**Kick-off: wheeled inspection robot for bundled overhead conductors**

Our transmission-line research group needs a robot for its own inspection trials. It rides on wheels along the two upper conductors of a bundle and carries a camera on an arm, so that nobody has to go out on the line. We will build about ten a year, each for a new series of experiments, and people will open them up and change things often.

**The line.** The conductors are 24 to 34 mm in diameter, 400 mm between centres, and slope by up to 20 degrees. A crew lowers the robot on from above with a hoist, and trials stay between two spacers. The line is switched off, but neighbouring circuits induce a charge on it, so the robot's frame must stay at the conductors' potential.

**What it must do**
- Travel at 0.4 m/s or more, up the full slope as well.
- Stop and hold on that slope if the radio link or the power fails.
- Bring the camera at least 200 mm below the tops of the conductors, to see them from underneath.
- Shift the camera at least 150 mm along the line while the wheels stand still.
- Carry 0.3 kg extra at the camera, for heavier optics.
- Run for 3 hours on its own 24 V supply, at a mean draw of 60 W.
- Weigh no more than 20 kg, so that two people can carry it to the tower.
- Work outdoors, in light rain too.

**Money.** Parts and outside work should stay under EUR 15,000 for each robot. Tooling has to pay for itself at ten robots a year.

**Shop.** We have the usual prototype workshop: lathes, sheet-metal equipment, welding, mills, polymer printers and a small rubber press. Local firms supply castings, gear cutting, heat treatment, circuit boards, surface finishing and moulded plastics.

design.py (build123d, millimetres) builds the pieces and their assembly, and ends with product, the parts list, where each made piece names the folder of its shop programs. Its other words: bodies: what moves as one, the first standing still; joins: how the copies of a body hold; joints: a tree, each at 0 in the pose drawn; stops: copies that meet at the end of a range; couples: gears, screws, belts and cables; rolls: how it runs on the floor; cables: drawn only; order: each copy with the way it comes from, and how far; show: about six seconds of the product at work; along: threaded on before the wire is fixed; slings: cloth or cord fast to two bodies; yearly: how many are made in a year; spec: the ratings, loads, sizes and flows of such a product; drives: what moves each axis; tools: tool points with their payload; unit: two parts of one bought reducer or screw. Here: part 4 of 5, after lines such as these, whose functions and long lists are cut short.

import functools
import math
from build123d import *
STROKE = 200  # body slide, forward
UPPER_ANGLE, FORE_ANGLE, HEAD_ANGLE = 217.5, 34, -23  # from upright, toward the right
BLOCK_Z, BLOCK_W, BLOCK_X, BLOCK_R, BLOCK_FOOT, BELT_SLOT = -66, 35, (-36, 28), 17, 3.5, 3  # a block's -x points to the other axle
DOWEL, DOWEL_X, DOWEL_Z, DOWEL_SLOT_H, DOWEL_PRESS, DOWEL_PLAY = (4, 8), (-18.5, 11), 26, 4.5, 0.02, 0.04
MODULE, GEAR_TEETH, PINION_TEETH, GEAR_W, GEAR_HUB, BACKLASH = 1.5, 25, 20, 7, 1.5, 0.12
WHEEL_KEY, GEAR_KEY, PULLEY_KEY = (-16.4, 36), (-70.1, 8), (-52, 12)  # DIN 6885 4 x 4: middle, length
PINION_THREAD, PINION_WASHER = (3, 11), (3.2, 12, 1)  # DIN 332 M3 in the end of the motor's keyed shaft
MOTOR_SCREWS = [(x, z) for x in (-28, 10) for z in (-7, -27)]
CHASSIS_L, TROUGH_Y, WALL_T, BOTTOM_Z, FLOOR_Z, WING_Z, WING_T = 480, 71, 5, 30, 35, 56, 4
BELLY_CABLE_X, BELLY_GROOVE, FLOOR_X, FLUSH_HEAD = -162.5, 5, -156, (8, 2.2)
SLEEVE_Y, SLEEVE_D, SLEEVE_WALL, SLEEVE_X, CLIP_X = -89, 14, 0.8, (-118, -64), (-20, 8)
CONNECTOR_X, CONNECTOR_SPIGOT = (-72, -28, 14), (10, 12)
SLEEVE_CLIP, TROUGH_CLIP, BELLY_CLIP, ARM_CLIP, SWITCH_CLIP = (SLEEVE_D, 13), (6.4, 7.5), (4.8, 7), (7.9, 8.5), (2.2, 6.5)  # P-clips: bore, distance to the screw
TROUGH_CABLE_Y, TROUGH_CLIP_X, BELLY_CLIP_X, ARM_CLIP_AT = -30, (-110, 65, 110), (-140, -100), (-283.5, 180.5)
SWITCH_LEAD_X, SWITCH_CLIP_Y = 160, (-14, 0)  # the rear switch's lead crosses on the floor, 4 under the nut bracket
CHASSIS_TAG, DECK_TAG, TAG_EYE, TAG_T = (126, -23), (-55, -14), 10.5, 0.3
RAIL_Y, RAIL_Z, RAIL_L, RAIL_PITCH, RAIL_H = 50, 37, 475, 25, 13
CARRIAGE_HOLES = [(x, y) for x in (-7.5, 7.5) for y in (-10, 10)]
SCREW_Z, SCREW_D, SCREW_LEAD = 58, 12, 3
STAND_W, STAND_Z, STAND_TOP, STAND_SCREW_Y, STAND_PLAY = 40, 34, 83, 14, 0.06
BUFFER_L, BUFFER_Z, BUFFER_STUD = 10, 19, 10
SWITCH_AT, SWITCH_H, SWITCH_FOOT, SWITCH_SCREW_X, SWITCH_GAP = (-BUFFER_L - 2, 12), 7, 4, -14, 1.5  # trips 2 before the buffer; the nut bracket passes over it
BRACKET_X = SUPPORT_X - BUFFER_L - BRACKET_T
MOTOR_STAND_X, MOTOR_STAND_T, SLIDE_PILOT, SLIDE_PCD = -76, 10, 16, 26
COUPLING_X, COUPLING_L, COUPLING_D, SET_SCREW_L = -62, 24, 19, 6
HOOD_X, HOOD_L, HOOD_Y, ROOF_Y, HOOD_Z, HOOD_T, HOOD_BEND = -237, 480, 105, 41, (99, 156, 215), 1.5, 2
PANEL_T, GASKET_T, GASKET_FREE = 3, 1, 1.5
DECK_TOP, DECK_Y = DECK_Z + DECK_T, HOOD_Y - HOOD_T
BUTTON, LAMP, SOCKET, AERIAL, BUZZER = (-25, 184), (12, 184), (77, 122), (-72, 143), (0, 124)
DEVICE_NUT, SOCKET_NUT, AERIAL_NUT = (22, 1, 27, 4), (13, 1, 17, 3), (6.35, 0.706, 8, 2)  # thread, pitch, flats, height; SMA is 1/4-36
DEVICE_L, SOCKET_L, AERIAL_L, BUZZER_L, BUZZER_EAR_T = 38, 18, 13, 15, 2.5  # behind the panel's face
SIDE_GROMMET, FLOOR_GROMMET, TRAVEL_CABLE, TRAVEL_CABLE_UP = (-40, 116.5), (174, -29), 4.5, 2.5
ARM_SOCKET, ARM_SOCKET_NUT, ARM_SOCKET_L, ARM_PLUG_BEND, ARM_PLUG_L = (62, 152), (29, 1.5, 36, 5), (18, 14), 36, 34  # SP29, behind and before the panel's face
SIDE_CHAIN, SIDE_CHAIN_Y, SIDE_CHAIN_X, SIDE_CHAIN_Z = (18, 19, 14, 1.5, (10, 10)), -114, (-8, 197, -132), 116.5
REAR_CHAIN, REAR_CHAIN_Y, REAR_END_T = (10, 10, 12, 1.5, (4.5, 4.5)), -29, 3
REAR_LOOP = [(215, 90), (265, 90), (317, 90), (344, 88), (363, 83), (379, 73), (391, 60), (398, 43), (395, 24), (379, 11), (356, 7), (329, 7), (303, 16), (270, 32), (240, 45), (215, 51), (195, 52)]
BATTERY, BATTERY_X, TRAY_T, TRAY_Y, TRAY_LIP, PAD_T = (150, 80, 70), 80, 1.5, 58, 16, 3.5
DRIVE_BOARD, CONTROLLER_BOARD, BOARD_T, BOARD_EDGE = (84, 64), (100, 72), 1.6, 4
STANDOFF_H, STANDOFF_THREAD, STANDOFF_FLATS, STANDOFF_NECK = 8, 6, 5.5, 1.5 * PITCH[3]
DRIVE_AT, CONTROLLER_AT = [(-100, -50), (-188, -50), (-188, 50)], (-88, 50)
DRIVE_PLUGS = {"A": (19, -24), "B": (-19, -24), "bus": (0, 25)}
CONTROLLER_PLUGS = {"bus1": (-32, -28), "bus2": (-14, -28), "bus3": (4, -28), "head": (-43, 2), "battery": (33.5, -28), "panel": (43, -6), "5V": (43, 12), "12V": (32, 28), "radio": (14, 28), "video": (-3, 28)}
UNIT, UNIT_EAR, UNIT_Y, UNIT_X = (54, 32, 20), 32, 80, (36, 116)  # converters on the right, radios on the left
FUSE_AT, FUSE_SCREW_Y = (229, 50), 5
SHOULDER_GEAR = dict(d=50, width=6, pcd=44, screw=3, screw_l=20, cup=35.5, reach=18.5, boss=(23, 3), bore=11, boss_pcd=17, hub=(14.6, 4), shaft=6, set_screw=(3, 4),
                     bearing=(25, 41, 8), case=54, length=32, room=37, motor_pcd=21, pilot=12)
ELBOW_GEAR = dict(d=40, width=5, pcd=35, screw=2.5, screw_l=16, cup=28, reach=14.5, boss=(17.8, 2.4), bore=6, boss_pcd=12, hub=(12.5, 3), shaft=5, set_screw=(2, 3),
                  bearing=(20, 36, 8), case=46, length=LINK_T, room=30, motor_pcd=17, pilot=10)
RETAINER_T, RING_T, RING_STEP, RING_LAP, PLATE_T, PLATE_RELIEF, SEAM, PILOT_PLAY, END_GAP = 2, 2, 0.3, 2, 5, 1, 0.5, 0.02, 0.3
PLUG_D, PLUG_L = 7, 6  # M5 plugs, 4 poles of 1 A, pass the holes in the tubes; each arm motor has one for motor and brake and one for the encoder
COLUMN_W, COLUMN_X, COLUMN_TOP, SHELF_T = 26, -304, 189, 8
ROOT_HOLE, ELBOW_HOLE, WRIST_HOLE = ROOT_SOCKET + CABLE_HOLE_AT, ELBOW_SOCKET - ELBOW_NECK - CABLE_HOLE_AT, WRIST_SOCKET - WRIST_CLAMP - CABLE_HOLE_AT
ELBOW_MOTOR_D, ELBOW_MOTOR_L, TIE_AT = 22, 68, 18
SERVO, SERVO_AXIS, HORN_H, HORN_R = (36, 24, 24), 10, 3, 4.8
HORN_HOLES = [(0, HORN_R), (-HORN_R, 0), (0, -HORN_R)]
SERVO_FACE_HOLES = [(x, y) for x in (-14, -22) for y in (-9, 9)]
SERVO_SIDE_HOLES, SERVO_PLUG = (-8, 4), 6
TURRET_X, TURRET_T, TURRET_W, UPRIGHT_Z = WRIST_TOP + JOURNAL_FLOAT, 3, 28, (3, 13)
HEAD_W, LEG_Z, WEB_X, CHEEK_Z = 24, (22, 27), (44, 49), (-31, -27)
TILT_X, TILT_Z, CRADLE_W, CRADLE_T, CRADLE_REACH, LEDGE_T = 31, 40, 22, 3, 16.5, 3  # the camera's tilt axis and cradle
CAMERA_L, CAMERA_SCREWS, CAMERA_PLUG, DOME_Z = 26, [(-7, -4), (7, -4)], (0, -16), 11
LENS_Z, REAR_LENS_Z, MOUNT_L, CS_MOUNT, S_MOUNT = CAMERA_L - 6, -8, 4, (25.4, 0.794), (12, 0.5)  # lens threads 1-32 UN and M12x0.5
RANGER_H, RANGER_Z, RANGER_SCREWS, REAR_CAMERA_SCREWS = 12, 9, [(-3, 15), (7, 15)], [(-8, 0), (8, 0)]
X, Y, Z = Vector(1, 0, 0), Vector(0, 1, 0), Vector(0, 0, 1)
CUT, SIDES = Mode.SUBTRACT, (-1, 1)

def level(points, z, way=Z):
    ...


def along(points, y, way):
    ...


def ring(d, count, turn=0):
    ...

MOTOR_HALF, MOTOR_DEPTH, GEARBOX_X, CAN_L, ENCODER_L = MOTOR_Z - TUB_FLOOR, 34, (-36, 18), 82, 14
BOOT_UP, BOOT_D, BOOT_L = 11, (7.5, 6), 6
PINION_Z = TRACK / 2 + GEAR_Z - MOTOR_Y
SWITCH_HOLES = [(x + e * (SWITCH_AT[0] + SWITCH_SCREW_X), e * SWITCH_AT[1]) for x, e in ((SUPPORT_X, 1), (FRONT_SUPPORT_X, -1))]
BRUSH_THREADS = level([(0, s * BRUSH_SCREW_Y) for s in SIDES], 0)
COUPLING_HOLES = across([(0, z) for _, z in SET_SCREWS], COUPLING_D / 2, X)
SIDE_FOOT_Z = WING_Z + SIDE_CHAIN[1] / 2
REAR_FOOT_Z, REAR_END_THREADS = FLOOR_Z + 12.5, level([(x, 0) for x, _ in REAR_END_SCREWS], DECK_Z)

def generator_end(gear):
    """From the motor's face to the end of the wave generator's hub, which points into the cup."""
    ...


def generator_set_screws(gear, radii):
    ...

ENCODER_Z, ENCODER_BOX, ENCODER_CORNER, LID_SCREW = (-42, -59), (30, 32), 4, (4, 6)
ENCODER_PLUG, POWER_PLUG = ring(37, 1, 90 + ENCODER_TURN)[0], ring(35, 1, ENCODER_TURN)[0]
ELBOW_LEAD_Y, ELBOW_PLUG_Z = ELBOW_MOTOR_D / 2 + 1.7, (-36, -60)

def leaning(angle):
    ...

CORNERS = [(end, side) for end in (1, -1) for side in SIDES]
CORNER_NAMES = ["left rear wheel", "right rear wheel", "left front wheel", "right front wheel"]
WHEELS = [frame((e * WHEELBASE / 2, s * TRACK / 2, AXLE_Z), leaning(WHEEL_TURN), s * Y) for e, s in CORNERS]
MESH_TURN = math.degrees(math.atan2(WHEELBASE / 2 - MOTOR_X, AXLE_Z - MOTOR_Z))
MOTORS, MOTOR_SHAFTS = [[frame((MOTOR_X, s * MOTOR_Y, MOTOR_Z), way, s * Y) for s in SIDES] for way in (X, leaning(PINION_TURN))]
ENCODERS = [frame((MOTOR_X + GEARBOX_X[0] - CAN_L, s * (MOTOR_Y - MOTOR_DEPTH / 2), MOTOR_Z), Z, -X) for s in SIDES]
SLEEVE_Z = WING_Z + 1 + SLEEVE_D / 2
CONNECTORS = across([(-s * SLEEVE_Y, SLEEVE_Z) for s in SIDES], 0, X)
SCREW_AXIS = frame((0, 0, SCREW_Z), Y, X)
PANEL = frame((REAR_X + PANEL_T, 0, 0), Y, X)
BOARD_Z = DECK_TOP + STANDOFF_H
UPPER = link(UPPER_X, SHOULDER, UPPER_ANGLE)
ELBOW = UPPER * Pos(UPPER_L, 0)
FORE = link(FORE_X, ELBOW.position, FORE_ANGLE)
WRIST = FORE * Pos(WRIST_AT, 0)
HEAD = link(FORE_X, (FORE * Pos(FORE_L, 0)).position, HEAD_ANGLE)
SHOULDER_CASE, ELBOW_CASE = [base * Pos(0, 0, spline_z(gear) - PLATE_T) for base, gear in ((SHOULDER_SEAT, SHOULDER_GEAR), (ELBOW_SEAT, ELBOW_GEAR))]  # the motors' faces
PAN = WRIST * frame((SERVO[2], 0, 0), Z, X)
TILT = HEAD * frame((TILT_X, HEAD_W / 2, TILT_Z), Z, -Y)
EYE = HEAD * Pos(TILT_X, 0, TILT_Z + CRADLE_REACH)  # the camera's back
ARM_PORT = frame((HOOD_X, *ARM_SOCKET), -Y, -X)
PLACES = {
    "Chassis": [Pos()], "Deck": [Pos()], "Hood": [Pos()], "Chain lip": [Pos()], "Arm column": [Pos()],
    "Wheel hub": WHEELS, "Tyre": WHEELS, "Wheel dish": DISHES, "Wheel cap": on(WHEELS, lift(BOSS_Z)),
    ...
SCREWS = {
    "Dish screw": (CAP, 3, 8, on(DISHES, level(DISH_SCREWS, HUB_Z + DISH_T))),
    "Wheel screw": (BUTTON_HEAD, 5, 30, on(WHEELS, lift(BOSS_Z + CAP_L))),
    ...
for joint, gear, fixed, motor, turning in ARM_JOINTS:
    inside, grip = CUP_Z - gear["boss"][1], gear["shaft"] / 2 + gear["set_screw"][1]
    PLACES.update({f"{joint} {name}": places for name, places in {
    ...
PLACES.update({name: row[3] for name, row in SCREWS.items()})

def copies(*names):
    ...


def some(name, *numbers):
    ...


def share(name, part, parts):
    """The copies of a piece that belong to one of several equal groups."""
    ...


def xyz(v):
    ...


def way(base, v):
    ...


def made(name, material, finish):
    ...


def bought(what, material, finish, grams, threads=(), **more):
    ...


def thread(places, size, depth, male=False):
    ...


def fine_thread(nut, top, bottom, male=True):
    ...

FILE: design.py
def motor_threads(pcd, size):
    return thread(level(ring(pcd, 4, 45), 0), size, 2 * size + 0.5)


def joint_pieces(joint, gear, motor, reducer, rollers):
    """What is bought for an arm joint; each unit is its name and the grams of its parts."""
    hub, (size, length) = gear["hub"][0] / 2, gear["set_screw"]
    return {f"{joint} {name}": entry for name, entry in {
        "motor shaft": bought(motor[0], "steel", "steel", motor[1], thread(level([(0, 0)], generator_end(gear) - END_GAP), 2.5, 6)),
        "circular spline": bought(reducer[0], "ductile iron", "grey steel", reducer[1]), "flexspline": bought(reducer[0], "alloy steel", "bright steel", reducer[2]),
        "wave generator": bought(reducer[0], "bearing steel", "bright steel", reducer[3], thread(generator_set_screws(gear, [hub] * 2), size, hub - gear["shaft"] / 2)),
        **{f"bearing {side} ring": bought(rollers[0], "bearing steel", "ground steel", grams) for side, grams in zip(("outer", "inner"), rollers[1:])},
        "set screw": {"bought": f"ISO4026 M{size}x{length} with thread lock", "finish": "stainless steel"}, "end washer": bought("large washer DIN 9021 M2.5", "stainless steel", "steel", 0.3)}.items()}


ALU, SHEET, STAINLESS = "aluminium 6061-T6", "aluminium 5052-H32", "stainless steel 303"
MATT, BRIGHT = "#a9aaae anodised aluminium", "polished aluminium"
TRAVEL_MOTOR = "worm gear motor 24 V 40 W, 25:1, 120 rpm, 2.2 N m, with 500-line open-collector encoder and spring-applied brake 0.2 N m, with a fixed lead of 8 cores"
SLIDE_MOTOR = "planetary gear motor 32 mm, 24 V 20 W, 10:1, 400 rpm, 0.4 N m, with open-collector encoder"
SHOULDER_MOTOR = "planetary gear motor 28 mm, 24 V 10 W, 9:1, 340 rpm, 0.18 N m, with open-collector multi-turn absolute encoder and holding brake 0.2 N m, shaft with shoulder, flat and tapped end"
ELBOW_MOTOR = "planetary gear motor 22 mm, 24 V 10 W, 6:1, 500 rpm, 0.08 N m, with open-collector multi-turn absolute encoder and holding brake 0.1 N m, shaft with shoulder, flat and tapped end"
CONNECTOR = "in-line motor connector 14 mm, 9 poles (3 of 15 A, 6 of 1 A), IP66, keyed, snap lock, moulded on its leads"
RAIL = "profile rail miniature 12, 475 long, with two standard carriages and wipers, 2.84 kN"
LEAD_SCREW = "lead screw Tr12x3, stainless, ends machined, with flanged bronze nut"
PAN_SERVO = "bus servo 12 V 0.9 A, metal gears 250:1, ball bearings, 1 N m, with magnetic encoder"
ROLL_SERVO, BRUSH = PAN_SERVO + " and idler pin", "earthing strip brush 40 wide, carbon fibre bristles 33 long, crimped in a tapped aluminium back"
PUSH_BUTTON, SIGNAL_LAMP, CHARGER = "metal push button switch for a 22 mm hole, latching, 1 NO, 24 V 20 A", "signal lamp 22 mm, LED, 24 V, green", "circular connector SP13, 2 pins, 13 A, panel socket"
CAMERA, REAR_CAMERA = "inspection camera 12 V 3 W, sealed, with lens", "miniature camera 12 V 1 W, 22 mm, with lens"
SERVO_THREADS = thread(level(SERVO_FACE_HOLES, 0), 2, 5) + [t for s in SIDES for t in thread(along([(x, -SERVO[2] / 2) for x in SERVO_SIDE_HOLES], s * SERVO[1] / 2, s * Y), 2, 4.5)]
HORN_THREADS = thread(level(HORN_HOLES, HORN_H), 2.5, 5.5)

PIECES = {}
for names, material, finish in (
        (("Chassis", "Bearing block", "Mirrored bearing block", "Guard post", "Carriage post", "Screw support", "Motor stand", "Nut bracket", "Cleat", "Arm column", "Shoulder housing", "Link root", "Elbow housing",
          "Wrist housing", "Pan turret", "Tilt hub", "Head bracket", "Head cheek", "Roll hub", "Shoulder motor plate", "Elbow motor plate"), ALU, MATT),
        (("Wheel hub", "Wheel dish", "Wheel cap"), ALU, BRIGHT), (("Upper tube", "Forearm tube"), ALU, "#4a4a58 anodised aluminium"),
        (("Deck", "Hood", "Chain lip", "Rear panel", "Front panel", "Belt guard", "Support cap", "Battery tray", "Battery strap"), SHEET, "#c2c3c4 anodised aluminium"),
        (("Belt cam", "Shoulder retainer", "Elbow retainer"), SHEET, MATT), (("Brush arm",), SHEET, "aluminium"), (("Left gear cover", "Right gear cover"), "PA12", "black plastic"),
        (("Rear axle", "Front axle", "Shoulder output hub", "Elbow output hub", "Shoulder clamp ring", "Elbow clamp ring"), STAINLESS, "stainless steel"), (("Axle gear", "Pinion"), "steel C45", "zinc steel"),
        (("Shoulder cup flange", "Elbow cup flange"), "alloy steel 42CrMo4", "steel"), (("Slot pane",), "acrylic", "clear"),
        (("Tyre",), "rubber EPDM", "black rubber"), (("Drive board", "Controller board"), "FR4", "green plastic")):
    for name in names:
        PIECES.update(made(name, material, finish))
PIECES.update({
    **{name: {"bought": f"{standard} M{size}x{length} with thread lock", "finish": "stainless steel"} for name, (standard, size, length, _) in SCREWS.items()},
    **{name: {"bought": "{} M{}x{} class 12.9, zinc flake, with thread lock".format(*SCREWS[name][:3]), "finish": "zinc steel"} for name in SCREWS if name.endswith(("flange screw", "reducer screw", "cup screw"))},
    "Dish screw": {"bought": "{} M{}x{} A2, black, with thread lock".format(*SCREWS["Dish screw"][:3]), "finish": "#2a2a2e stainless steel"},
    **{f"{where} bearing {side} ring": {"bought": f"BEARING {number}"} for where, number in (("Axle", 6901), ("Wheel", 6001), ("Screw", 608), ("Head", 6802), ("Cheek", 684)) for side in ("inner", "outer")},
    **{name: bought(f"parallel key DIN 6885 A 4x4x{key[1]}", "stainless steel", "steel", key[1] / 8) for name, key in (("Wheel key", WHEEL_KEY), ("Gear key", GEAR_KEY), ("Pulley key", PULLEY_KEY))},
    "Bearing circlip": bought("bore circlip DIN 472 28 x 1.2, groove 29.4 x 1.3", "stainless spring steel", "steel", 1.8, flexible=True), "Bearing shim": bought("shim ring DIN 988 12 x 18 x 1.5", "stainless steel", "steel", 1.6),
    "Block dowel": {"bought": "ISO2338 {}x{}".format(*DOWEL), "finish": "stainless steel"},
    "Eye bolt": bought("eye bolt M6, 75 kg, stainless A2", "stainless steel", "steel", 45, thread(level([(0, 0)], 0), 6, 13, True)), "Eye bolt nut": {"bought": "ISO7040 M6", "finish": "stainless steel"},
    "Bonding brush": bought(BRUSH, "aluminium", "aluminium", 7, thread(BRUSH_THREADS, 3, 6)), "Bonding brush bristles": bought(BRUSH, "carbon fibre bristles", "black plastic", 1, flexible=True),
    "Solder tag": bought("solder tag M3, straight", "brass, tinned", "tinned", 0.1),
    "Cable seal": bought("split sealing insert 15 mm, for two cables of 4.5", "rubber EPDM", "white rubber", 0.5),
    "Panel gasket": bought("self-adhesive closed-cell EPDM foam tape 3 x 1.5, 570 long", "foam", "black rubber", 0.4),
    "Rear panel gasket": bought("self-adhesive closed-cell EPDM foam tape 3 x 1.5, 360 long", "foam", "grey rubber", 0.3),
    "Arm socket": bought("circular connector SP29, 26 pins, 5 A, IP68, panel socket with gasket", "plastic", "black plastic", 32,
                         fine_thread(ARM_SOCKET_NUT, -1, -ARM_SOCKET_L[0]) + fine_thread(ARM_SOCKET_NUT, ARM_SOCKET_L[1], 3)),
    "Arm plug": bought("circular cable plug SP29, 26 pins, 5 A, IP68, angled, keyed, with coupling ring", "plastic", "black plastic", 45, fine_thread(ARM_SOCKET_NUT, ARM_SOCKET_L[1] + 1, 3, False)),
    "Camera band": bought("rubber band 34 x 3", "rubber", "#d9a93a rubber", 0.5), "Sensor band": bought("rubber band 16 x 1.8", "rubber", "#d9a93a rubber", 0.1),
    "Cable bush": bought("split snap-in cable bush for a 10 mm hole, 11 long", "nylon", "black plastic", 0.3, flexible=True),
    **{name: {"bought": "ISO7089 M3", "finish": "stainless steel"} for name in ("Block washer", "Belt cam washer")}, "Buzzer nut": {"bought": "ISO10511 M3", "finish": "stainless steel"},
    "Pinion washer": bought("large washer M3, 3.2 x 12 x 1, 200 HV", "stainless steel", "steel", 0.8),
    "Pulley": bought("timing pulley T5, 16 teeth, 10 mm belt, supplied with bore 12, keyway and a shortened hub", "aluminium 6061", "aluminium", 13),
    "Belt": bought("timing belt T5, 10 wide, endless, 840 long, 168 teeth", "polyurethane rubber", "#7a4638 rubber", 20, flexible=True),
    "Travel motor": bought(TRAVEL_MOTOR, "steel and zinc", "zinc steel", 690, [t for s in SIDES for t in thread(along(MOTOR_SCREWS, s * MOTOR_HALF, s * Y), 4, 8)]),
    "Travel motor encoder": bought(TRAVEL_MOTOR, "aluminium", "aluminium", 30),
    "Travel motor shaft": bought(TRAVEL_MOTOR, "steel C45", "steel", 35, thread(level([(0, 0)], PINION_Z + GEAR_W - 0.5), *PINION_THREAD)),
    "Rail": bought(RAIL, "stainless steel", "steel", 308), "Carriage": bought(RAIL, "stainless steel", "steel", 34, thread(level(CARRIAGE_HOLES, RAIL_H), 3, 3.5)),
    "Lead screw": bought(LEAD_SCREW, "stainless steel", "steel", 185), "Lead nut": bought(LEAD_SCREW, "bronze", "bronze", 75),
    "Coupling": bought("beam coupling 19 x 24, bores 6 and 8, for set screws", "aluminium", "aluminium", 15, thread(COUPLING_HOLES, 3, SET_SCREW_L)),
    "Set screw": {"bought": f"ISO4026 M3x{SET_SCREW_L} with thread lock", "finish": "stainless steel"},
    "Slide motor": bought(SLIDE_MOTOR, "steel", "black paint", 340, motor_threads(SLIDE_PCD, 3)), "Slide motor shaft": bought(SLIDE_MOTOR, "steel", "steel", 7),
    "Rubber buffer": bought("rubber buffer 10 x 10, one stud M4x10", "rubber", "black rubber", 3, thread(level([(0, 0)], 0), 4, BUFFER_STUD, True)),
    "Limit switch": bought("inductive limit switch 8 x 7 x 23, 5 to 24 V, NPN, 3 mm on all metals", "plastic", "black plastic", 6),
    "Side drag chain": bought("drag chain 11 x 16 inside, pitch 18, bend radius 25, with end brackets", "nylon", "black plastic", 70, flexible=True),
    "Rear drag chain": bought("drag chain 9 x 7 inside, pitch 10, bend radius 18, with its fixed end bracket", "nylon", "black plastic", 30, flexible=True),
    "Rear chain end": bought("clip-on end bracket for drag chain 9 x 7, tapped M3", "stainless steel", "steel", 9, thread(REAR_END_THREADS, 3, REAR_END_T)),
    "Foil sleeve": bought("foil shielding sleeve 14 mm", "aluminium foil", "aluminium", 2.6),
    **{name: bought(CONNECTOR, "plastic", "#75654a plastic", 10) for name in ("Travel motor plug", "Travel cable socket")},
    **{f"{name} clip": bought(f"P-clip nylon {size[0]} mm", "nylon", "white plastic", 1)
       for name, size in (("Sleeve", SLEEVE_CLIP), ("Trough cable", TROUGH_CLIP), ("Belly cable", BELLY_CLIP), ("Arm cable", ARM_CLIP), ("Switch lead", SWITCH_CLIP))},
    "Cable tie": bought("cable tie 3.6 mm", "nylon", "white plastic", 0.5), "Grommet": bought("rubber grommet for a 20 mm hole, 20 x 15, 3 mm panel", "rubber", "white rubber", 2.2, flexible=True),
    "Standoff": bought("male-female hexagon standoff M3 x 8 + 6, 5.5 across flats, brass", "brass", "nickel", 1.8,
                       thread(level([(0, 0)], -STANDOFF_NECK), 3, STANDOFF_THREAD - STANDOFF_NECK, True) + thread(level([(0, 0)], STANDOFF_H), 3, STANDOFF_THREAD)),
    "Battery": bought("lithium battery 24 V 10 Ah with protection circuit and thermistor", "lithium cells in a plastic case", "blue plastic", 1900),
    "Battery pad": bought("self-adhesive foam tape 20 x 5, 200 long", "foam", "black rubber", 2), "Battery end pad": bought("self-adhesive foam tape 10 x 5, 60 long", "foam", "black rubber", 0.3),
    "Fuse holder": bought("blade fuse holder with 15 A fuse in a pull-out carrier", "plastic", "black plastic", 18, thread(level([(0, s * FUSE_SCREW_Y) for s in SIDES], 0, -Z), 3, 8.5)),
    "Converter 5 V": bought("isolated DC-DC converter 24 V to 5 V 3 A", "aluminium", "aluminium", 75), "Converter 12 V": bought("isolated DC-DC converter 24 V to 12 V 4 A", "aluminium", "aluminium", 75),
    "Radio modem": bought("radio modem 5 V 2 W, with diplexer and SMA aerial port", "aluminium", "black paint", 65), "Video transmitter": bought("video transmitter 12 V 4 W, two inputs", "aluminium", "black paint", 65),
    "Power button": bought(PUSH_BUTTON, "metal and plastic", "aluminium", 45, fine_thread(DEVICE_NUT, -1, -14)), "Power button cap": bought(PUSH_BUTTON, "plastic", "#0a9f6c plastic", 3),
    "Power lamp": bought(SIGNAL_LAMP, "plastic", "black plastic", 18, fine_thread(DEVICE_NUT, -1, -14)), "Power lamp lens": bought(SIGNAL_LAMP, "plastic", "#10c880 plastic", 4),
    "Charging socket": bought(CHARGER, "plastic", "black plastic", 10, fine_thread(SOCKET_NUT, -1, -SOCKET_L) + fine_thread(SOCKET_NUT, 9.5, 4)),
    "Charging socket cap": bought("screw cap for an SP13 socket", "plastic", "#3f6cc0 plastic", 2, fine_thread(SOCKET_NUT, 10.5, 4, False)),
    **{name: bought(f"thin lock nut {size}", "brass", "nickel", grams, fine_thread(nut, 0, -nut[3], False))
       for name, size, nut, grams in (("Device nut", "M22x1", DEVICE_NUT, 8), ("Socket nut", "M13x1", SOCKET_NUT, 3), ("Aerial nut", "1/4-36", AERIAL_NUT, 0.5), ("Arm socket nut", "M29x1.5", ARM_SOCKET_NUT, 19))},
    "Aerial": bought("whip aerial 100 mm, dual band, with SMA panel stud", "plastic", "black plastic", 18, fine_thread(AERIAL_NUT, -1, -AERIAL_L)),
    "Buzzer": bought("piezo buzzer 32 mm, 5 V 20 mA, with ears", "plastic", "black plastic", 9),
    "Shoulder motor": bought(SHOULDER_MOTOR, "steel", "grey steel", 135, motor_threads(SHOULDER_GEAR["motor_pcd"], 2)), "Shoulder motor encoder": bought(SHOULDER_MOTOR, "plastic", "black plastic", 40),
    "Elbow motor": bought(ELBOW_MOTOR, "steel", "black paint", 125, motor_threads(ELBOW_GEAR["motor_pcd"], 2)),
    **joint_pieces("Shoulder", SHOULDER_GEAR, (SHOULDER_MOTOR, 7), ("strain wave reducer, cup component set 14 high torque, 100 to 1, 14 N m average, 36 N m peak", 45, 18, 27),
                   ("crossed roller bearing 25 x 41 x 8, split outer ring, 3.83 kN, sealed", 29, 21)),
    **joint_pieces("Elbow", ELBOW_GEAR, (ELBOW_MOTOR, 5), ("strain wave reducer, cup component set 11, 100 to 1, 8.9 N m average, 11 N m peak", 23, 10, 15),
                   ("crossed roller bearing 20 x 36 x 8, split outer ring, 3.1 kN, sealed", 23.6, 16.4)),
    "Pan servo": bought(PAN_SERVO, "aluminium and steel", "aluminium", 52, SERVO_THREADS), "Pan servo horn": bought(PAN_SERVO, "aluminium", "aluminium", 3, HORN_THREADS),
    "Roll servo": bought(ROLL_SERVO, "aluminium and steel", "black plastic", 54, SERVO_THREADS), "Roll servo horn": bought(ROLL_SERVO, "aluminium", "aluminium", 3, HORN_THREADS),
    "Tilt servo": bought(PAN_SERVO, "aluminium and steel", "aluminium", 52, SERVO_THREADS), "Tilt servo horn": bought(PAN_SERVO, "aluminium", "aluminium", 3, HORN_THREADS),
    "Camera": bought(CAMERA, "aluminium", "aluminium", 90, thread(level(CAMERA_SCREWS, 0, -Z), 3, 7) + fine_thread(CS_MOUNT, LENS_Z, LENS_Z - MOUNT_L - 1, False)),
    "Camera lens": bought(CAMERA, "plastic and glass", "black plastic", 8, fine_thread(CS_MOUNT, LENS_Z, LENS_Z - MOUNT_L)),
    "Rear camera": bought(REAR_CAMERA, "aluminium", "aluminium", 9, thread(level(REAR_CAMERA_SCREWS, 0), 2, 5) + fine_thread(S_MOUNT, REAR_LENS_Z, REAR_LENS_Z + MOUNT_L + 1, False)),
    "Rear camera lens": bought(REAR_CAMERA, "plastic and glass", "black plastic", 3, fine_thread(S_MOUNT, REAR_LENS_Z, REAR_LENS_Z + MOUNT_L)),
    "Range sensor": bought("laser range sensor 12 V 0.5 W, 8 m", "aluminium", "aluminium", 16),
})


def wheel_copies(k):
    own = some("Rear axle", k + 1) + some("Axle gear", k + 1) + some("Gear key", k + 1) if k < 2 else some("Front axle", k - 1)
    return own + [c for name in ("Wheel hub", "Tyre", "Wheel dish", "Wheel cap", "Dish screw", "Wheel screw", "Wheel key", "Pulley", "Pulley key", "Bearing shim", "Axle bearing inner ring", "Wheel bearing inner ring") for c in share(name, k, 4)]


def of_joint(joint, *names):
    return copies(*[f"{joint} {name}" for name in names])


JOINT_FIXED = ("housing", "motor", "motor screw", "motor plate", "circular spline", "reducer screw", "bearing outer ring", "retainer", "retainer screw")
JOINT_ROTOR = ("motor shaft", "wave generator", "set screw", "end washer", "end screw")
JOINT_OUTPUT = ("output hub", "bearing inner ring", "cup flange", "clamp ring", "flexspline", "cup screw", "flange screw")
BODIES = {
    "chassis": copies("Chassis"),
    **{name: wheel_copies(k) for k, name in enumerate(CORNER_NAMES)},
    **{f"{side} pinion": [f"{name}-{k}" for name in ("Travel motor shaft", "Pinion", "Pinion washer", "Pinion screw")] for k, side in ((1, "left"), (2, "right"))},
    "lead screw": copies("Lead screw", "Coupling", "Set screw", "Slide motor shaft", "Screw bearing inner ring"),
    "body": copies("Deck", "Carriage", "Carriage post", "Carriage screw", "Deck screw", "Nut bracket", "Lead nut", "Nut screw", "Hood", "Hood screw", "Chain lip", "Rear panel", "Front panel", "Panel screw",
                   "Cleat", "Cleat screw", "Power button", "Power button cap", "Power lamp", "Power lamp lens", "Charging socket", "Charging socket cap", "Aerial", "Buzzer", "Buzzer screw", "Grommet",
                   "Device nut", "Socket nut", "Aerial nut", "Buzzer nut", "Arm cable clip", "Arm clip screw", "Cable seal", "Panel gasket", "Rear panel gasket", "Slot pane", "Arm socket", "Arm socket nut", "Arm plug",
                   "Battery", "Battery tray", "Battery strap", "Battery pad", "Battery end pad", "Strap screw", "Standoff", "Drive board", "Controller board", "Board screw", "Video transmitter", "Radio modem", "Converter 5 V",
                   "Converter 12 V", "Unit screw", "Fuse holder", "Fuse screw", "Side chain end screw", "Rear chain end", "Rear chain end screw", "Arm column", "Column screw", "Shelf screw",
                   "Shoulder motor encoder") + ["Solder tag-2", "Tag screw-2"] + of_joint("Shoulder", *JOINT_FIXED),
    "shoulder rotor": of_joint("Shoulder", *JOINT_ROTOR),
    "upper arm": ["Link root-1", *share("Cable bush", 0, 2), *copies("Cable tie", "Upper tube", "Upper clamp screw"), *of_joint("Shoulder", *JOINT_OUTPUT), *of_joint("Elbow", *JOINT_FIXED)],
    "elbow rotor": of_joint("Elbow", *JOINT_ROTOR),
    "forearm": ["Link root-2", *share("Cable bush", 1, 2), "Head bearing outer ring-1", *of_joint("Elbow", *JOINT_OUTPUT),
                *copies("Forearm tube", "Forearm clamp screw", "Wrist housing", "Wrist clamp screw", "Pan servo", "Pan servo screw")],
    "turret": ["Head bearing inner ring-1", "Head bearing outer ring-2", *copies("Pan turret", "Pan servo horn", "Turret screw", "Roll servo", "Roll servo screw", "Cheek bearing inner ring")],
    "head": ["Head bearing inner ring-2", *copies("Head bracket", "Roll servo horn", "Roll hub", "Roll hub screw", "Head cheek", "Cheek screw", "Cheek bearing outer ring", "Tilt servo", "Tilt servo screw",
                                                  "Rear camera", "Rear camera lens", "Rear camera screw", "Range sensor", "Sensor band", "Range sensor screw")],
    "camera": copies("Tilt hub", "Tilt servo horn", "Tilt hub screw", "Camera", "Camera lens", "Camera band", "Camera screw"),
}


def hinge(name, base, moves, place, axis, travel=None):
    return {"name": name, "type": "hinge", "on": base, "moves": moves, "at": xyz(place.position), "axis": xyz(axis), **({"range": travel} if travel else {})}


ROLL_MIDDLE = FORE_ANGLE - HEAD_ANGLE
JOINTS = [
    *[hinge(name, "chassis", name, place, -Y) for name, place in zip(CORNER_NAMES + ["left pinion", "right pinion"], WHEELS + MOTORS)],
    # It travels on slopes up to 20 degrees with the slide at half its stroke or less, where only 0.8 g of braking lifts the rear wheels; at rest and full stroke it tips at 38 degrees.
    {"name": "slide", "type": "slide", "on": "chassis", "moves": "body", "at": [BRACKET_X, 0, SCREW_Z], "axis": [-1, 0, 0], "range": [0, STROKE]},
    hinge("lead screw", "chassis", "lead screw", SCREW_AXIS, X),
    # On the line the controller keeps the arm off both conductors: with the shoulder under 12, for one, the elbow stays under 135.
    hinge("shoulder", "body", "upper arm", UPPER, -X, [0, 270]), hinge("shoulder rotor", "body", "shoulder rotor", SHOULDER_CASE, -X),
    hinge("elbow", "upper arm", "forearm", FORE, X, [0, 170]), hinge("elbow rotor", "upper arm", "elbow rotor", ELBOW_CASE, X),
    hinge("head pan", "forearm", "turret", PAN, way(WRIST, X), [-90, 90]),
    # Pan and tilt aim the camera; roll keeps its view level as the arm swings.
    hinge("head roll", "turret", "head", HEAD, -X, [ROLL_MIDDLE - 60, ROLL_MIDDLE + 60]),
    hinge("head tilt", "head", "camera", TILT, way(HEAD, Y), [-60, 60]),
]

CORNER_BLOCKS = ["Bearing block-1", *copies("Mirrored bearing block"), "Bearing block-2"]
JOINS = [
    *[[f"{name}-{k}", housing, how] for name, how in (("Axle bearing outer ring", "press"), ("Wheel bearing outer ring", "press"), ("Bearing circlip", "snap")) for k, housing in enumerate(CORNER_BLOCKS, 1)],
    *[[bush, tube, "snap"] for k, tube in enumerate(copies("Upper tube", "Forearm tube")) for bush in share("Cable bush", k, 2)],
    *[[f"Screw bearing outer ring-{k}", f"Screw support-{k}", "press"] for k in (1, 2)], *[[f"Screw bearing inner ring-{k}", "Lead screw-1", "press"] for k in (1, 2)],
    *[[f"Tyre-{k}", f"Wheel hub-{k}", "glue"] for k in range(1, 5)], *[[pad, "Battery-1", "glue"] for pad in copies("Battery pad", "Battery end pad")],
    ["Link root-1", "Upper tube-1", "clamp"], ["Elbow housing-1", "Upper tube-1", "clamp"], ["Link root-2", "Forearm tube-1", "clamp"], ["Wrist housing-1", "Forearm tube-1", "clamp"],
    ["Head bearing outer ring-1", "Wrist housing-1", "press"], ["Head bearing outer ring-2", "Pan turret-1", "press"], ["Cheek bearing outer ring-1", "Head cheek-1", "press"],
    *[[clip, f"Travel motor plug-{k + 1}", "clamp"] for k in (0, 1) for clip in share("Sleeve clip", k, 2)], ["Foil sleeve-1", "Travel cable socket-1", "glue"],
    ["Cable tie-1", "Elbow motor-1", "tie"], ["Grommet-1", "Deck-1", "snap"], ["Grommet-2", "Deck-1", "snap"], ["Cable seal-1", "Grommet-2", "press"],
    ["Panel gasket-1", "Front panel-1", "glue"], ["Rear panel gasket-1", "Rear panel-1", "glue"], ["Slot pane-1", "Rear panel-1", "glue"], ["Sensor band-1", "Range sensor-1", "tie"],
    ["Bonding brush bristles-1", "Bonding brush-1", "crimp"], ["Camera band-1", "Camera-1", "tie"], *[[dowel, "Chassis-1", "press"] for dowel in copies("Block dowel")],
    ["Chain lip-1", "Hood-1", "weld"],  # spot welds, so that the lip lifts off with the hood
]


def put(names, side=None, travel=40):
    return {"put": names, **({"from": xyz(side), "travel": travel} if side is not None else {})}


def group(name, *steps):
    return {"group": name, "steps": list(steps)}


def drive_in(names, travel=32):
    """One step for the screws of each direction."""
    ways = {}
    for copy in names:
        name, _, number = copy.rpartition("-")
        ways.setdefault(tuple(way(PLACES[name][int(number) - 1], Z)), []).append(copy)
    return [put(screwed, side, travel) for side, screwed in ways.items()]


def bearing(where, k, side, travel=25):
    return put([f"{where} bearing inner ring-{k}", f"{where} bearing outer ring-{k}"], side, travel)


def laid(*names, how="threaded"):
    return {"put": list(names), "in_place": how}


def axle_steps(k):
    n, out, up = k + 1, CORNERS[k][1] * Y, Vector(way(WHEELS[k], X))
    geared = [group(f"geared axle {n}", put([f"Rear axle-{n}"]), put([f"Gear key-{n}"], up, 10), put([f"Axle gear-{n}"], out, 90))] * (k < 2)
    return [*geared, group(f"axle {n}", put([CORNER_BLOCKS[k]]), bearing("Axle", n, -out), put([f"Pulley-{n}"], Z), put([f"@geared axle {n}" if geared else f"Front axle-{n - 2}"], -out, 90),
                           {"put": [f"Pulley key-{n}"], "path": [xyz(out * BLOCK_W), xyz(up * 10)]}, put([f"Bearing shim-{n}"], out, 60), bearing("Wheel", n, out, 60),
                           put([f"Bearing circlip-{n}"], out, 60), {"put": [f"Wheel key-{n}"], "path": [xyz(up * 3), xyz(out * 50)]})]


def side_steps(n):
    """The slack belt is looped over both finished blocks on the bench, and the three are lowered together. It is changed the same way: no bearing is drawn."""
    return [*axle_steps(n - 1), *axle_steps(n + 1), group(f"side {n}", put([f"@axle {n}"]), put([f"@axle {n + 2}"], -X), laid(f"Belt-{n}", how="wound")), put([f"@side {n}"], leaning(MESH_TURN), 60)]


def wheel_steps(k):
    n, out = k + 1, CORNERS[k][1] * Y
    return [group(f"wheel {n}", put([f"Wheel hub-{n}"]), put([f"Tyre-{n}"], out, 80), put([f"Wheel dish-{2 * n - 1}"], out), put([f"Wheel dish-{2 * n}"], -out), *drive_in(share("Dish screw", k, 4))),
            put([f"@wheel {n}"], out, 60), put([f"Wheel cap-{n}"], out), *drive_in([f"Wheel screw-{n}"])]


def travel_motor_steps(n):
    out = SIDES[n - 1] * Y
    return [group(f"travel drive {n}", put([f"Travel motor-{n}", f"Travel motor encoder-{n}", f"Travel motor shaft-{n}"]), put([f"Pinion-{n}"], out, 20), put([f"Pinion washer-{n}"], out, 10), *drive_in([f"Pinion screw-{n}"])),
            put([f"@travel drive {n}"], Z)]


def connector_steps(n):
    return [group(f"connector {n}", put([f"Travel motor plug-{n}", f"Travel cable socket-{n}"]), *[put([clip], X, 50) for clip in share("Sleeve clip", n - 1, 2)]), put([f"@connector {n}"], Z)]


def joint_steps(joint, *motor):
    """The output side is built up in the housing; the motor goes in last, with its wave generator fixed on it."""
    def own(*names):
        return of_joint(joint, *names)

    centre = PLACES[f"{joint} motor"][0].position
    from_the_side = [{"put": [screw], "path": [xyz(X * 25), xyz((place.position - centre) * 2)]} for screw, place in zip(own("reducer screw"), PLACES[f"{joint} reducer screw"])]
    return [group(f"{joint} motor unit", put(own("motor plate")), put(own("motor", "motor shaft", *motor), X), *drive_in(own("motor screw")), put(own("wave generator"), -X),
                  put(own("end washer"), -X), *drive_in(own("end screw", "set screw"))),
            group(f"{joint} drive", put(own("housing")), bearing(joint, 1, -X), put(own("retainer"), -X), *drive_in(own("retainer screw")), put(own("output hub"), -X),
                  put(own("cup flange"), X), put(own("flexspline"), X), put(own("clamp ring"), X), *drive_in(own("cup screw"), 45), put(own("circular spline"), X),
                  put([f"@{joint} motor unit"], X), *from_the_side)]


def panel_steps(name, k, inward):
    return [put(copies(name)), put(share("Cleat", k, 2), inward, 20), *drive_in(share("Panel screw", k, 2))]


UPPER_OUT, FORE_OUT, FORE_RIGHT, HEAD_OUT, HEAD_RIGHT = [Vector(way(*pair)) for pair in ((UPPER, X), (FORE, X), (FORE, Y), (HEAD, X), (HEAD, Y))]
ORDER = [
    put(copies("Chassis")), put(copies("Rail"), Z), *drive_in(copies("Rail screw")),
    put(copies("Limit switch", "Switch lead clip"), Z), *drive_in(copies("Switch screw", "Switch clip screw")),
    put(some("Carriage", 1, 3), -X, 250), put(some("Carriage", 2, 4), X, 60), put(copies("Carriage post"), Z), *drive_in(copies("Carriage screw")),
    *[group(f"support {n}", put([f"Screw support-{n}"]), bearing("Screw", n, side), put([f"Rubber buffer-{n}"], side, 20)) for n, side in ((1, -X), (2, X))],
    group("slide motor", put(copies("Motor stand")), put(copies("Slide motor", "Slide motor shaft"), -X), *drive_in(copies("Slide motor screw"))),
    group("slide drive", put(copies("Lead screw", "Lead nut")), put(copies("Nut bracket"), X, 50), *drive_in(copies("Nut screw")), put(["@support 1"], X), put(["@support 2"], -X, 60),
          put(copies("Support cap"), X), *drive_in(copies("Support cap screw")), put(copies("Coupling"), -X), put(["@slide motor"], -X), *drive_in(copies("Set screw"))),
    put(["@slide drive"], Z, 70), *drive_in(copies("Support screw", "Motor stand screw")),
    *travel_motor_steps(1), *travel_motor_steps(2), *drive_in(copies("Travel motor screw")),
    put(copies("Brush arm"), Z), put(copies("Bonding brush", "Bonding brush bristles"), Y, 60), *drive_in(copies("Brush screw")), put(["Solder tag-1"], Z), *drive_in(["Tag screw-1"]),
    *side_steps(1), *side_steps(2), *drive_in(copies("Block dowel", "Block washer")),
    # The cams tension the belts and are locked; then the blocks are screwed down.
    put(["Belt cam-1"], Y, 20), put(["Belt cam-2"], -Y, 20), *drive_in(copies("Belt cam washer")), *drive_in(copies("Belt cam screw")), *drive_in(copies("Block screw")),
    put(copies("Left gear cover", "Right gear cover"), Z, 60), *drive_in(copies("Gear cover screw")),
    put(share("Guard post", 0, 2), Y, 20), put(share("Guard post", 1, 2), -Y, 20), *drive_in(copies("Guard post screw")),
    put(["Belt guard-1"], -Y), put(["Belt guard-2"], Y), *drive_in(copies("Guard screw", "Eye bolt")), *drive_in(copies("Eye bolt nut")),
    *connector_steps(1), *connector_steps(2), put(copies("Foil sleeve"), -X, 15),
    *drive_in(copies("Trough cable clip", "Belly cable clip")), *drive_in(copies("Clip screw")),
    put(copies("Rear chain end"), Z), laid("Rear drag chain-1"), *drive_in(copies("Rear chain foot screw")),
    group("deck", put(copies("Deck")), put(["Grommet-1"], Z, 15), put(["Grommet-2"], Y, 15), put(copies("Cable seal"), Y, 15), put(["Fuse holder-1", "Solder tag-2"], Z), *drive_in(copies("Fuse screw") + ["Tag screw-2"])),
    put(["@deck"], Z, 60), *drive_in(copies("Deck screw", "Rear chain end screw")),
    put(copies("Standoff"), Z, 60), put(copies("Drive board", "Controller board"), Z, 60), *drive_in(copies("Board screw"), 60),
    laid("Side drag chain-1"), *drive_in(copies("Side chain foot screw", "Side chain end screw")),

    group("front panel", *panel_steps("Front panel", 0, X), laid("Panel gasket-1", how="wound"), put(copies("Arm socket"), -X), put(copies("Arm socket nut"), X)), put(["@front panel"], -X),
    group("rear panel", *panel_steps("Rear panel", 1, -X), laid("Rear panel gasket-1", how="wound"), put(copies("Slot pane", "Buzzer"), -X), *drive_in(copies("Buzzer screw")), *drive_in(copies("Buzzer nut")),
          *[put(copies(*device), X, 60) for device in (("Power button", "Power button cap"), ("Power lamp", "Power lamp lens"), ("Charging socket",), ("Aerial",), ("Charging socket cap",))],
          put(copies("Device nut", "Socket nut", "Aerial nut"), -X, 50)),
    put(["@rear panel"], X, 60), *drive_in(copies("Cleat screw")),
    group("cheek", put(copies("Head cheek")), bearing("Cheek", 1, -X), put(copies("Rear camera", "Rear camera lens"), X), *drive_in(copies("Rear camera screw"))),
    group("camera", put(copies("Tilt hub")), put(copies("Camera", "Camera lens"), -X), *drive_in(copies("Camera screw")), laid("Camera band-1", how="tied")),
    group("head", put(copies("Head bracket")), put(copies("Tilt servo", "Tilt servo horn"), HEAD_RIGHT), *drive_in(copies("Tilt servo screw")), put(copies("Range sensor"), HEAD_OUT),
          *drive_in(copies("Range sensor screw")), laid("Sensor band-1", how="tied")),
    group("turret", put(copies("Pan turret")), bearing("Head", 2, -X)),
    group("wrist", put(copies("Wrist housing")), bearing("Head", 1, FORE_OUT), put(copies("Pan servo", "Pan servo horn"), FORE_RIGHT), *drive_in(copies("Pan servo screw")),
          put(["@turret"], FORE_OUT), *drive_in(copies("Turret screw")), put(copies("Roll servo", "Roll servo horn"), X), *drive_in(copies("Roll servo screw")),
          put(copies("Roll hub"), -X), put(["@head"], -X, 80), *drive_in(copies("Roll hub screw")), put(["@cheek"], X), *drive_in(copies("Cheek screw")),
          put(["@camera"], -HEAD_RIGHT), *drive_in(copies("Tilt hub screw"))),
    group("forearm", put(["Link root-2"]), put(copies("Forearm tube"), FORE_OUT), put(["@wrist"], FORE_OUT), *drive_in(share("Cable bush", 1, 2)), *drive_in(copies("Forearm clamp screw", "Wrist clamp screw"))),
    *joint_steps("Elbow"), *joint_steps("Shoulder", "motor encoder"),
    group("upper arm", put(["@Elbow drive"]), put(copies("Upper tube"), -UPPER_OUT), put(["Link root-1"], -UPPER_OUT), *drive_in(share("Cable bush", 0, 2)), *drive_in(copies("Upper clamp screw"))),
    group("shoulder", put(["@Shoulder drive"]), put(copies("Arm column"), -Z), *drive_in(copies("Shelf screw"))),
    put(["@shoulder"], -X, 60), *drive_in(copies("Column screw", "Arm cable clip")), *drive_in(copies("Arm clip screw")),
    put(["@upper arm"], -X, 100), *drive_in(copies("Shoulder flange screw")), put(["@forearm"], -X, 60), *drive_in(copies("Elbow flange screw")), laid(*copies("Cable tie"), how="tied"), put(copies("Arm plug"), -X),
    put(copies("Video transmitter", "Radio modem", "Converter 5 V", "Converter 12 V"), Z, 60), *drive_in(copies("Unit screw")),
    group("battery", put(copies("Battery")), put(copies("Battery pad"), Z, 70), *drive_in(copies("Battery end pad"))),
    put(copies("Battery tray"), Z, 60), put(["@battery"], Z, 90), put(copies("Battery strap"), Z, 90), *drive_in(copies("Strap screw")),
    group("hood", put(copies("Hood")), put(copies("Chain lip"), -Y)), put(["@hood"], Z, 130), *drive_in(copies("Hood screw")),
    *[step for k in range(4) for step in wheel_steps(k)],
]


# ---------------------------------------------------------------- cables
def bent(body, corners, radius):
    """Stations along straight runs that meet in bends of one radius."""
    corners = [Vector(p) for p in corners]
    runs = [(b - a).normalized() for a, b in zip(corners, corners[1:])]
    stations = [(body, corners[0], runs[0])]
    for corner, a, b in zip(corners[1:], runs, runs[1:]):
        reach = radius * math.tan(math.radians(a.get_angle(b)) / 2)
        stations += [(body, corner - a * reach, a), (body, corner + b * reach, b)]
    return stations + [(body, corners[-1], runs[-1])]


def curved(body, points):
    """Stations of a free loop through the points; the first and last only give its way at the ends."""
    points = [Vector(p) for p in points]
    return [(body, p, ((p - a).normalized() + (b - p).normalized()).normalized()) for a, p, b in zip(points, points[1:], points[2:])]


def beside(stations, over, up):
    """A cable that keeps its place in the bundle that follows the stations."""
    side, shifted = stations[0][2].cross(Z).normalized(), []
    for (body, p, run), (_, _, before) in zip(stations, stations[:1] + stations):
        side -= (before + run) * (side.dot(run) / (1 + before.dot(run)))
        shifted.append((body, p + side * over + side.cross(run) * up, run))
    return shifted


def into(stations, corners, radius):
    body, p, run = stations[0]
    return bent(body, [*corners, p - run * 1.2 * radius, p], radius)[:-1] + stations


def onward(stations, corners, radius):
    body, p, run = stations[-1]
    return stations + bent(body, [p, p + run * 1.3 * radius, *corners], radius)[1:]


def local(base, *points):
    return [(base * Pos(*p)).position for p in points]


def plug(centre, spot, height, shift=0):
    """From a plug straight up."""
    return [(centre[0] + spot[0] + shift, centre[1] + spot[1], z) for z in (BOARD_Z + BOARD_T, height)]


def controller(name, height, shift=0):
    return plug(CONTROLLER_AT, CONTROLLER_PLUGS[name], height, shift)


def drive_plug(board, name, height, shift=0):
    return plug(DRIVE_AT[board], DRIVE_PLUGS[name], height, shift)


def unit_lead(x, y, end):
    """Out of the front (-1) or rear (1) face of a converter or radio."""
    return [(x + end * (UNIT[0] / 2 + out), y, DECK_TOP + UNIT[2] / 2) for out in (0, 13)]


def panel_lead(place, depth, down=0):
    return local(PANEL, *[(place[0], place[1] - down, -depth - out) for out in (0, 14)])


def cable(d, finish, stations):
    kept = stations[:1] + [b for a, b in zip(stations, stations[1:]) if (b[1] - a[1]).length > 1]
    return {"d": d, "finish": finish, "through": [[body, xyz(p), xyz(run)] for body, p, run in kept]}


def wire(d, finish, corners, body="body"):
    return cable(d, finish, bent(body, corners, 3.2 * d))


def travel_cable(up, corners, on_wing, tail):
    (_, bend, foot), half = SIDE_CHAIN_X, (SIDE_CHAIN_Z - SIDE_FOOT_Z) / 2
    moving = [(SIDE_GROMMET[0], y, SIDE_CHAIN_Z) for y in (-88, SIDE_CHAIN_Y)] + [(bend, SIDE_CHAIN_Y, SIDE_CHAIN_Z)]
    turn = [("body", Vector(bend + half, SIDE_CHAIN_Y, SIDE_FOOT_Z + half), -Z), ("body", Vector(bend, SIDE_CHAIN_Y, SIDE_FOOT_Z), -X)]
    fixed = [(foot, SIDE_CHAIN_Y, SIDE_FOOT_Z), *on_wing]
    return cable(TRAVEL_CABLE, "#c9ccd2 plastic", onward(into(beside(bent("body", moving, 13.6) + turn + bent("chassis", fixed, 13.6), 0, up), corners, 14), tail, 13.6))


def slide_cable(d, finish, over, corners, tail, up=0):
    (top_x, top), (foot_x, foot) = REAR_LOOP[0], REAR_LOOP[-1]
    down = [(x, REAR_CHAIN_Y, z) for x, z in ((-20, 186), (FLOOR_GROMMET[0] - 2, 186), (FLOOR_GROMMET[0] - 2, top), (top_x, top))]
    middle = bent("body", down, 13) + curved("body", [(x, REAR_CHAIN_Y, z) for x, z in REAR_LOOP]) + [("chassis", Vector(foot_x, REAR_CHAIN_Y, foot), -X)]
    return cable(d, finish, onward(into(beside(middle, over, up), corners, 3.2 * d), tail, 3.2 * d))


def socket_lead(over, up, x):
    """From the back of the arm's socket into the body."""
    return [(to, ARM_SOCKET[0] + over, ARM_SOCKET[1] + up) for to in (HOOD_X + ARM_SOCKET_L[0], x)]


def shoulder_lead(back, corners, socket, reach):
    return local(ARM_PORT, *[(ARM_PLUG_L + out, 0, ARM_PLUG_BEND - back) for out in (0, 8)]) + corners + local(SHOULDER_CASE, *[(*socket, ENCODER_Z[0] + out) for out in (reach, 0)])


def arm_cable(over, up, tail):
    """From the plug in a drip loop through the column's window, round the shoulder and down the upper tube."""
    x, y, z, outlet = ARM_CLIP_AT[0] + ARM_CLIP[1], -COLUMN_W / 2 - 1 - ARM_CLIP[0] / 2, ARM_SOCKET[1], ARM_SOCKET[0] - ARM_PLUG_L
    fixed = [(x, outlet, z), (x, outlet - 8, z), (x, y, z - 16), (x, y, 196), (-288, -22, 233), (-288, 20, 233), (-300, 37, 218)]
    moving = [(-343, 35, 220), (-355, 12, 234), (-355, -22, 235)] + local(UPPER, (ROOT_HOLE, 31, 0), (ROOT_HOLE, -2.5, 0)) + local(ELBOW, (ELBOW_HOLE, 2.5, 0), (ELBOW_HOLE, -20, 0))
    return onward(beside(bent("body", fixed, 12) + bent("upper arm", moving, 12), over, up), tail, 9.5)


def head_cable(side, tail):
    """On in a free loop in front of the elbow, never between the links, and up the forearm."""
    upper = arm_cable(side, 1.6, local(ELBOW, (-34 + side, -38, 40), (-34 + side, -22, 60)))
    return upper + bent("forearm", local(FORE, (34 - side, -8, 36), (ROOT_HOLE + 6 - side, -36, 30), (ROOT_HOLE, -34 + side, side), (ROOT_HOLE, 2, side)) + tail, 9.5)


def pan_loop(start, end):
    """A hairpin to the right of the wrist, from the forearm to the turret."""
    near, far = [Vector(p.X, PAN_LOOP_Y, p.Z) for p in (start, end)]
    crown, radius = (near + far) / 2, (far - near).length / 2
    return bent("forearm", local(WRIST, start, near, crown), radius) + bent("turret", local(WRIST, crown, far, end), radius)


def ranger_lead(y, out, x=RANGER_H / 2):
    return local(HEAD, *[(WEB_X[1] + x, y, RANGER_Z - 3 - z) for z in (0, out)])


BLACK, RED, GREY = "black rubber", "red plastic", "grey plastic"
BATTERY_FRONT, BATTERY_REAR, FUSE_FACE, LOW = BATTERY_X - BATTERY[0] / 2, BATTERY_X + BATTERY[0] / 2, FUSE_AT[0] - 8, FLOOR_Z + 1 + TROUGH_CLIP[0] / 2
SLIDE_TAIL, SWITCH_Z, SWITCH_X = MOTOR_STAND_X - 97, STAND_Z + 1 + SWITCH_CLIP[0] / 2, (SWITCH_HOLES[0][0] - 5, SWITCH_HOLES[1][0] + 5)
BELLY_Z, CLIPPED_Z, PAN_PLUG = BOTTOM_Z + BELLY_GROOVE / 2, WING_Z + 1 + BELLY_CLIP[0] / 2, SERVO_AXIS - SERVO[0] - SERVO_PLUG
PAN_LEAD_Z, PAN_LOOP_Y = PAN_PLUG - 11, 55  # the folded wrist passes the shoulder's foot, so its leads keep in front of it
PAN_OUTLET, ROLL_INLET = Vector(13, 10, PAN_PLUG + SERVO_PLUG / 2), Vector(46, 8, UPRIGHT_Z[0] - SERVO[2] - SERVO_PLUG / 2)  # angled plugs
MOTOR_LEADS = [local(encoder, *[(BOOT_UP, 0, ENCODER_L + BOOT_L + out) for out in (0, 3.5)]) + local(connector, *[(0, 0, CONNECTOR_X[2] + out) for out in (3.5, 0)]) for encoder, connector in zip(ENCODERS, CONNECTORS)]
SOCKET_TAILS = [local(connector, *[(0, 0, CONNECTOR_X[0] - out) for out in (5, 0)]) for connector in CONNECTORS]
HEAD_LOOP = (curved("forearm", local(WRIST, (-6, -27, 14), (4, -24, 4), (11, -22, -9), (16, -20, -24), (22, -15, -40)))  # it goes round the rear lens, outside its view
             + curved("head", local(HEAD, (-18, -40, -34), (-25, -25, -45), (-26, -1, -50), (-11, 20, -55), (13, 28, -48), (38, 25, -33), (53, 13, -12), (55, 10, 6), (55, 10, 20))))
CABLES = [
    # travel motors, through the side chain; the right one's crosses the belly in a groove, bedded in sealant
    travel_cable(-TRAVEL_CABLE_UP, drive_plug(0, "A", 144) + [(SIDE_GROMMET[0], -70, 144)],
                 [(-148, SIDE_CHAIN_Y, SIDE_FOOT_Z), (-148, SLEEVE_Y + 3, SLEEVE_Z), (SLEEVE_X[0], SLEEVE_Y + 2.5, SLEEVE_Z)], SOCKET_TAILS[0]),
    travel_cable(TRAVEL_CABLE_UP, drive_plug(0, "B", 150) + [(SIDE_GROMMET[0] + 5, -70, 150)], [(BELLY_CABLE_X + 17.7, SIDE_CHAIN_Y, SIDE_FOOT_Z)],
                 [(BELLY_CABLE_X, y, z) for y, z in ((-86, 66), (-86, BELLY_Z), (-SLEEVE_Y, BELLY_Z), (-SLEEVE_Y, CLIPPED_Z))] + [(BELLY_CLIP_X[1] + 8, -SLEEVE_Y, CLIPPED_Z)] + SOCKET_TAILS[1]),
    *[wire(TRAVEL_CABLE, "#c9ccd2 plastic", lead, "chassis") for lead in MOTOR_LEADS],
    # slide motor and its two limit switches, through the rear chain
    slide_cable(4, "white plastic", 2.2, drive_plug(2, "A", 186, -4), [(x, TROUGH_CABLE_Y - 1.1, LOW) for x in (130, SLIDE_TAIL - 24)] + [(SLIDE_TAIL - 24, 0, SCREW_Z), (SLIDE_TAIL, 0, SCREW_Z)]),
    slide_cable(2, GREY, -1.1, drive_plug(2, "A", 186, 1), [(x, TROUGH_CABLE_Y + 2.1, LOW) for x in (150, 50)] + [(x, -SWITCH_AT[1], SWITCH_Z) for x in (30, SWITCH_X[1])]),
    slide_cable(2, GREY, -3.3, drive_plug(2, "A", 186, 5),
                [(SWITCH_LEAD_X, REAR_CHAIN_Y + 3.3, z) for z in (REAR_LOOP[-1][1], SWITCH_Z)] + [(x, SWITCH_AT[1], SWITCH_Z) for x in (SWITCH_LEAD_X, SWITCH_X[0])]),
    # bonding lead from the deck to the chassis, beside them
    slide_cable(2, "green plastic", -2.2, [(DECK_TAG[0] + TAG_EYE, DECK_TAG[1], z) for z in (DECK_TOP + TAG_T, 172)],
                [(158, REAR_CHAIN_Y + 2.2, 54)] + [(x, CHASSIS_TAG[1], FLOOR_Z + TAG_T + 1) for x in (145, CHASSIS_TAG[0] + TAG_EYE)], up=-1.9),
    # from the arm's socket to the boards: shoulder motor, shoulder encoder, elbow motor, elbow encoder, servo bus, cameras
    wire(3, RED, socket_lead(-6, -4, -204) + drive_plug(1, "B", 148, 3)[::-1]),
    wire(3, BLACK, socket_lead(-2, -8, -208) + drive_plug(1, "B", 144, -3)[::-1]),
    wire(3, BLACK, socket_lead(-6, 4, -194) + drive_plug(1, "A", 156, -3)[::-1]),
    wire(3, BLACK, socket_lead(0, 7, -187) + drive_plug(1, "A", 159, 3)[::-1]),
    wire(3, BLACK, socket_lead(6, 3, -180) + controller("head", 155)[::-1]),
    wire(3, BLACK, socket_lead(4, -4, -150) + [(-146, -40, 170), (-4, -58, 168)] + unit_lead(UNIT_X[0], -UNIT_Y - 6, -1)[::-1]),
    # from the arm's plug: motor with brake, and encoder, of the shoulder and of the elbow
    wire(3, RED, shoulder_lead(7, [(-266, -27, 134)], POWER_PLUG, 11)),
    wire(3, BLACK, shoulder_lead(3.6, [(-269.5, -27, 134), (-277, -27, 230)], ENCODER_PLUG, 17)),
    cable(3, BLACK, arm_cable(1.6, -1.6, local(ELBOW, (-49, -26, -25), (-48, 18, -28), (-22, 36, -28)) + local(ELBOW_CASE, *[(0, ELBOW_LEAD_Y, z) for z in (-6.5, ELBOW_PLUG_Z[0])]))),
    cable(3, BLACK, arm_cable(-1.6, -1.6, local(ELBOW, (-42, -26, -27), (-42, -4, -42)) + local(ELBOW_CASE, *[(x, 0, ELBOW_PLUG_Z[1]) for x in (-36, 1 - ELBOW_MOTOR_D / 2 - PLUG_L)]))),
    # servo bus, and on from the pan servo to the roll servo in a loop that rolls round the pan axis
    cable(3, BLACK, head_cable(-1.6, local(WRIST, (WRIST_HOLE, 2, -1.6), (WRIST_HOLE, -29, -1.6), (WRIST_HOLE, -20, PAN_LEAD_Z), (9, 0, PAN_LEAD_Z), (9, 0, PAN_PLUG)))),
    cable(3, BLACK, pan_loop(PAN_OUTLET, ROLL_INLET)),
    # the bus goes on to range sensor and tilt servo, beside the camera cable in the spiral wrap
    cable(3, BLACK, bent("forearm", local(WRIST, (18, -7, PAN_PLUG), (18, -7, PAN_PLUG - 2)), 9.5) + HEAD_LOOP[4:]),
    wire(3, BLACK, ranger_lead(26, 11) + local(TILT, *[(x, 0, -14) for x in (PAN_PLUG - 13, PAN_PLUG)]), "head"),
    # the camera cable and its wrap; it parts into the leads of both cameras at a plug beside the range sensor's
    cable(3, BLACK, head_cable(1.6, local(WRIST, (WRIST_HOLE, 2, 1.6), (WRIST_HOLE, -27, 3), (3, -26, 0))) + HEAD_LOOP[1:]),
    cable(7, "#c9ccd2 plastic", HEAD_LOOP),
    cable(2, BLACK, bent("head", ranger_lead(-2, 9) + local(HEAD, (53, -18, -3), (36, -17, 20), (TILT_X, CAMERA_PLUG[1], TILT_Z - 9)), 6.4)
          + bent("camera", local(EYE, *[(*CAMERA_PLUG, -PLUG_L - out) for out in (2, 0)]), 6.4)),
    wire(2, BLACK, ranger_lead(19, 12, 9) + local(HEAD, (34, 16, -30), (0, 23, -35), (0, 8 + PLUG_L, -35)), "head"),
    # supply
    wire(3, RED, [(BATTERY_REAR, 20, 150), (180, 20, 150), (180, 45, 110), (FUSE_FACE, 45, 110)]),
    wire(3, RED, [(FUSE_FACE, 55, 120), (191, 55, 120), (191, BUTTON[0], 150)] + panel_lead(BUTTON, DEVICE_L, 5)[::-1]),
    wire(3, RED, panel_lead(BUTTON, DEVICE_L, -5) + [(180, 22, 190)] + controller("battery", 190, -3.6)[::-1]),
    wire(3, BLACK, [(BATTERY_FRONT, 22, 150)] + controller("battery", 150, 3.6)[::-1]),
    wire(4, BLACK, panel_lead(SOCKET, SOCKET_L) + [(170, SOCKET[0], 135), (170, 30, 135), (BATTERY_REAR, 30, 135)]),
    wire(3.5, GREY, unit_lead(UNIT_X[0], UNIT_Y, -1) + [(-4, 62, 140)] + controller("5V", 140)[::-1]),
    wire(3.5, GREY, unit_lead(UNIT_X[1], UNIT_Y, -1) + [(76, UNIT_Y, 146)] + controller("12V", 146)[::-1]),
    # motor supply and CAN bus to the drive boards
    *[wire(5, GREY, controller(name, height) + drive_plug(board, "bus", height)[::-1]) for name, board, height in (("bus1", 2, 140), ("bus2", 1, 146), ("bus3", 0, 138))],
    # lamp, buzzer, radios and aerial
    wire(3, BLACK, panel_lead(LAMP, DEVICE_L)[:1] + [(-20, *LAMP)] + controller("panel", 170, 1.5)[::-1]),
    wire(3, BLACK, panel_lead(BUZZER, PANEL_T + BUZZER_L) + [(185, 0, 180), (-30, 0, 180)] + controller("panel", 160, -1.5)[::-1]),
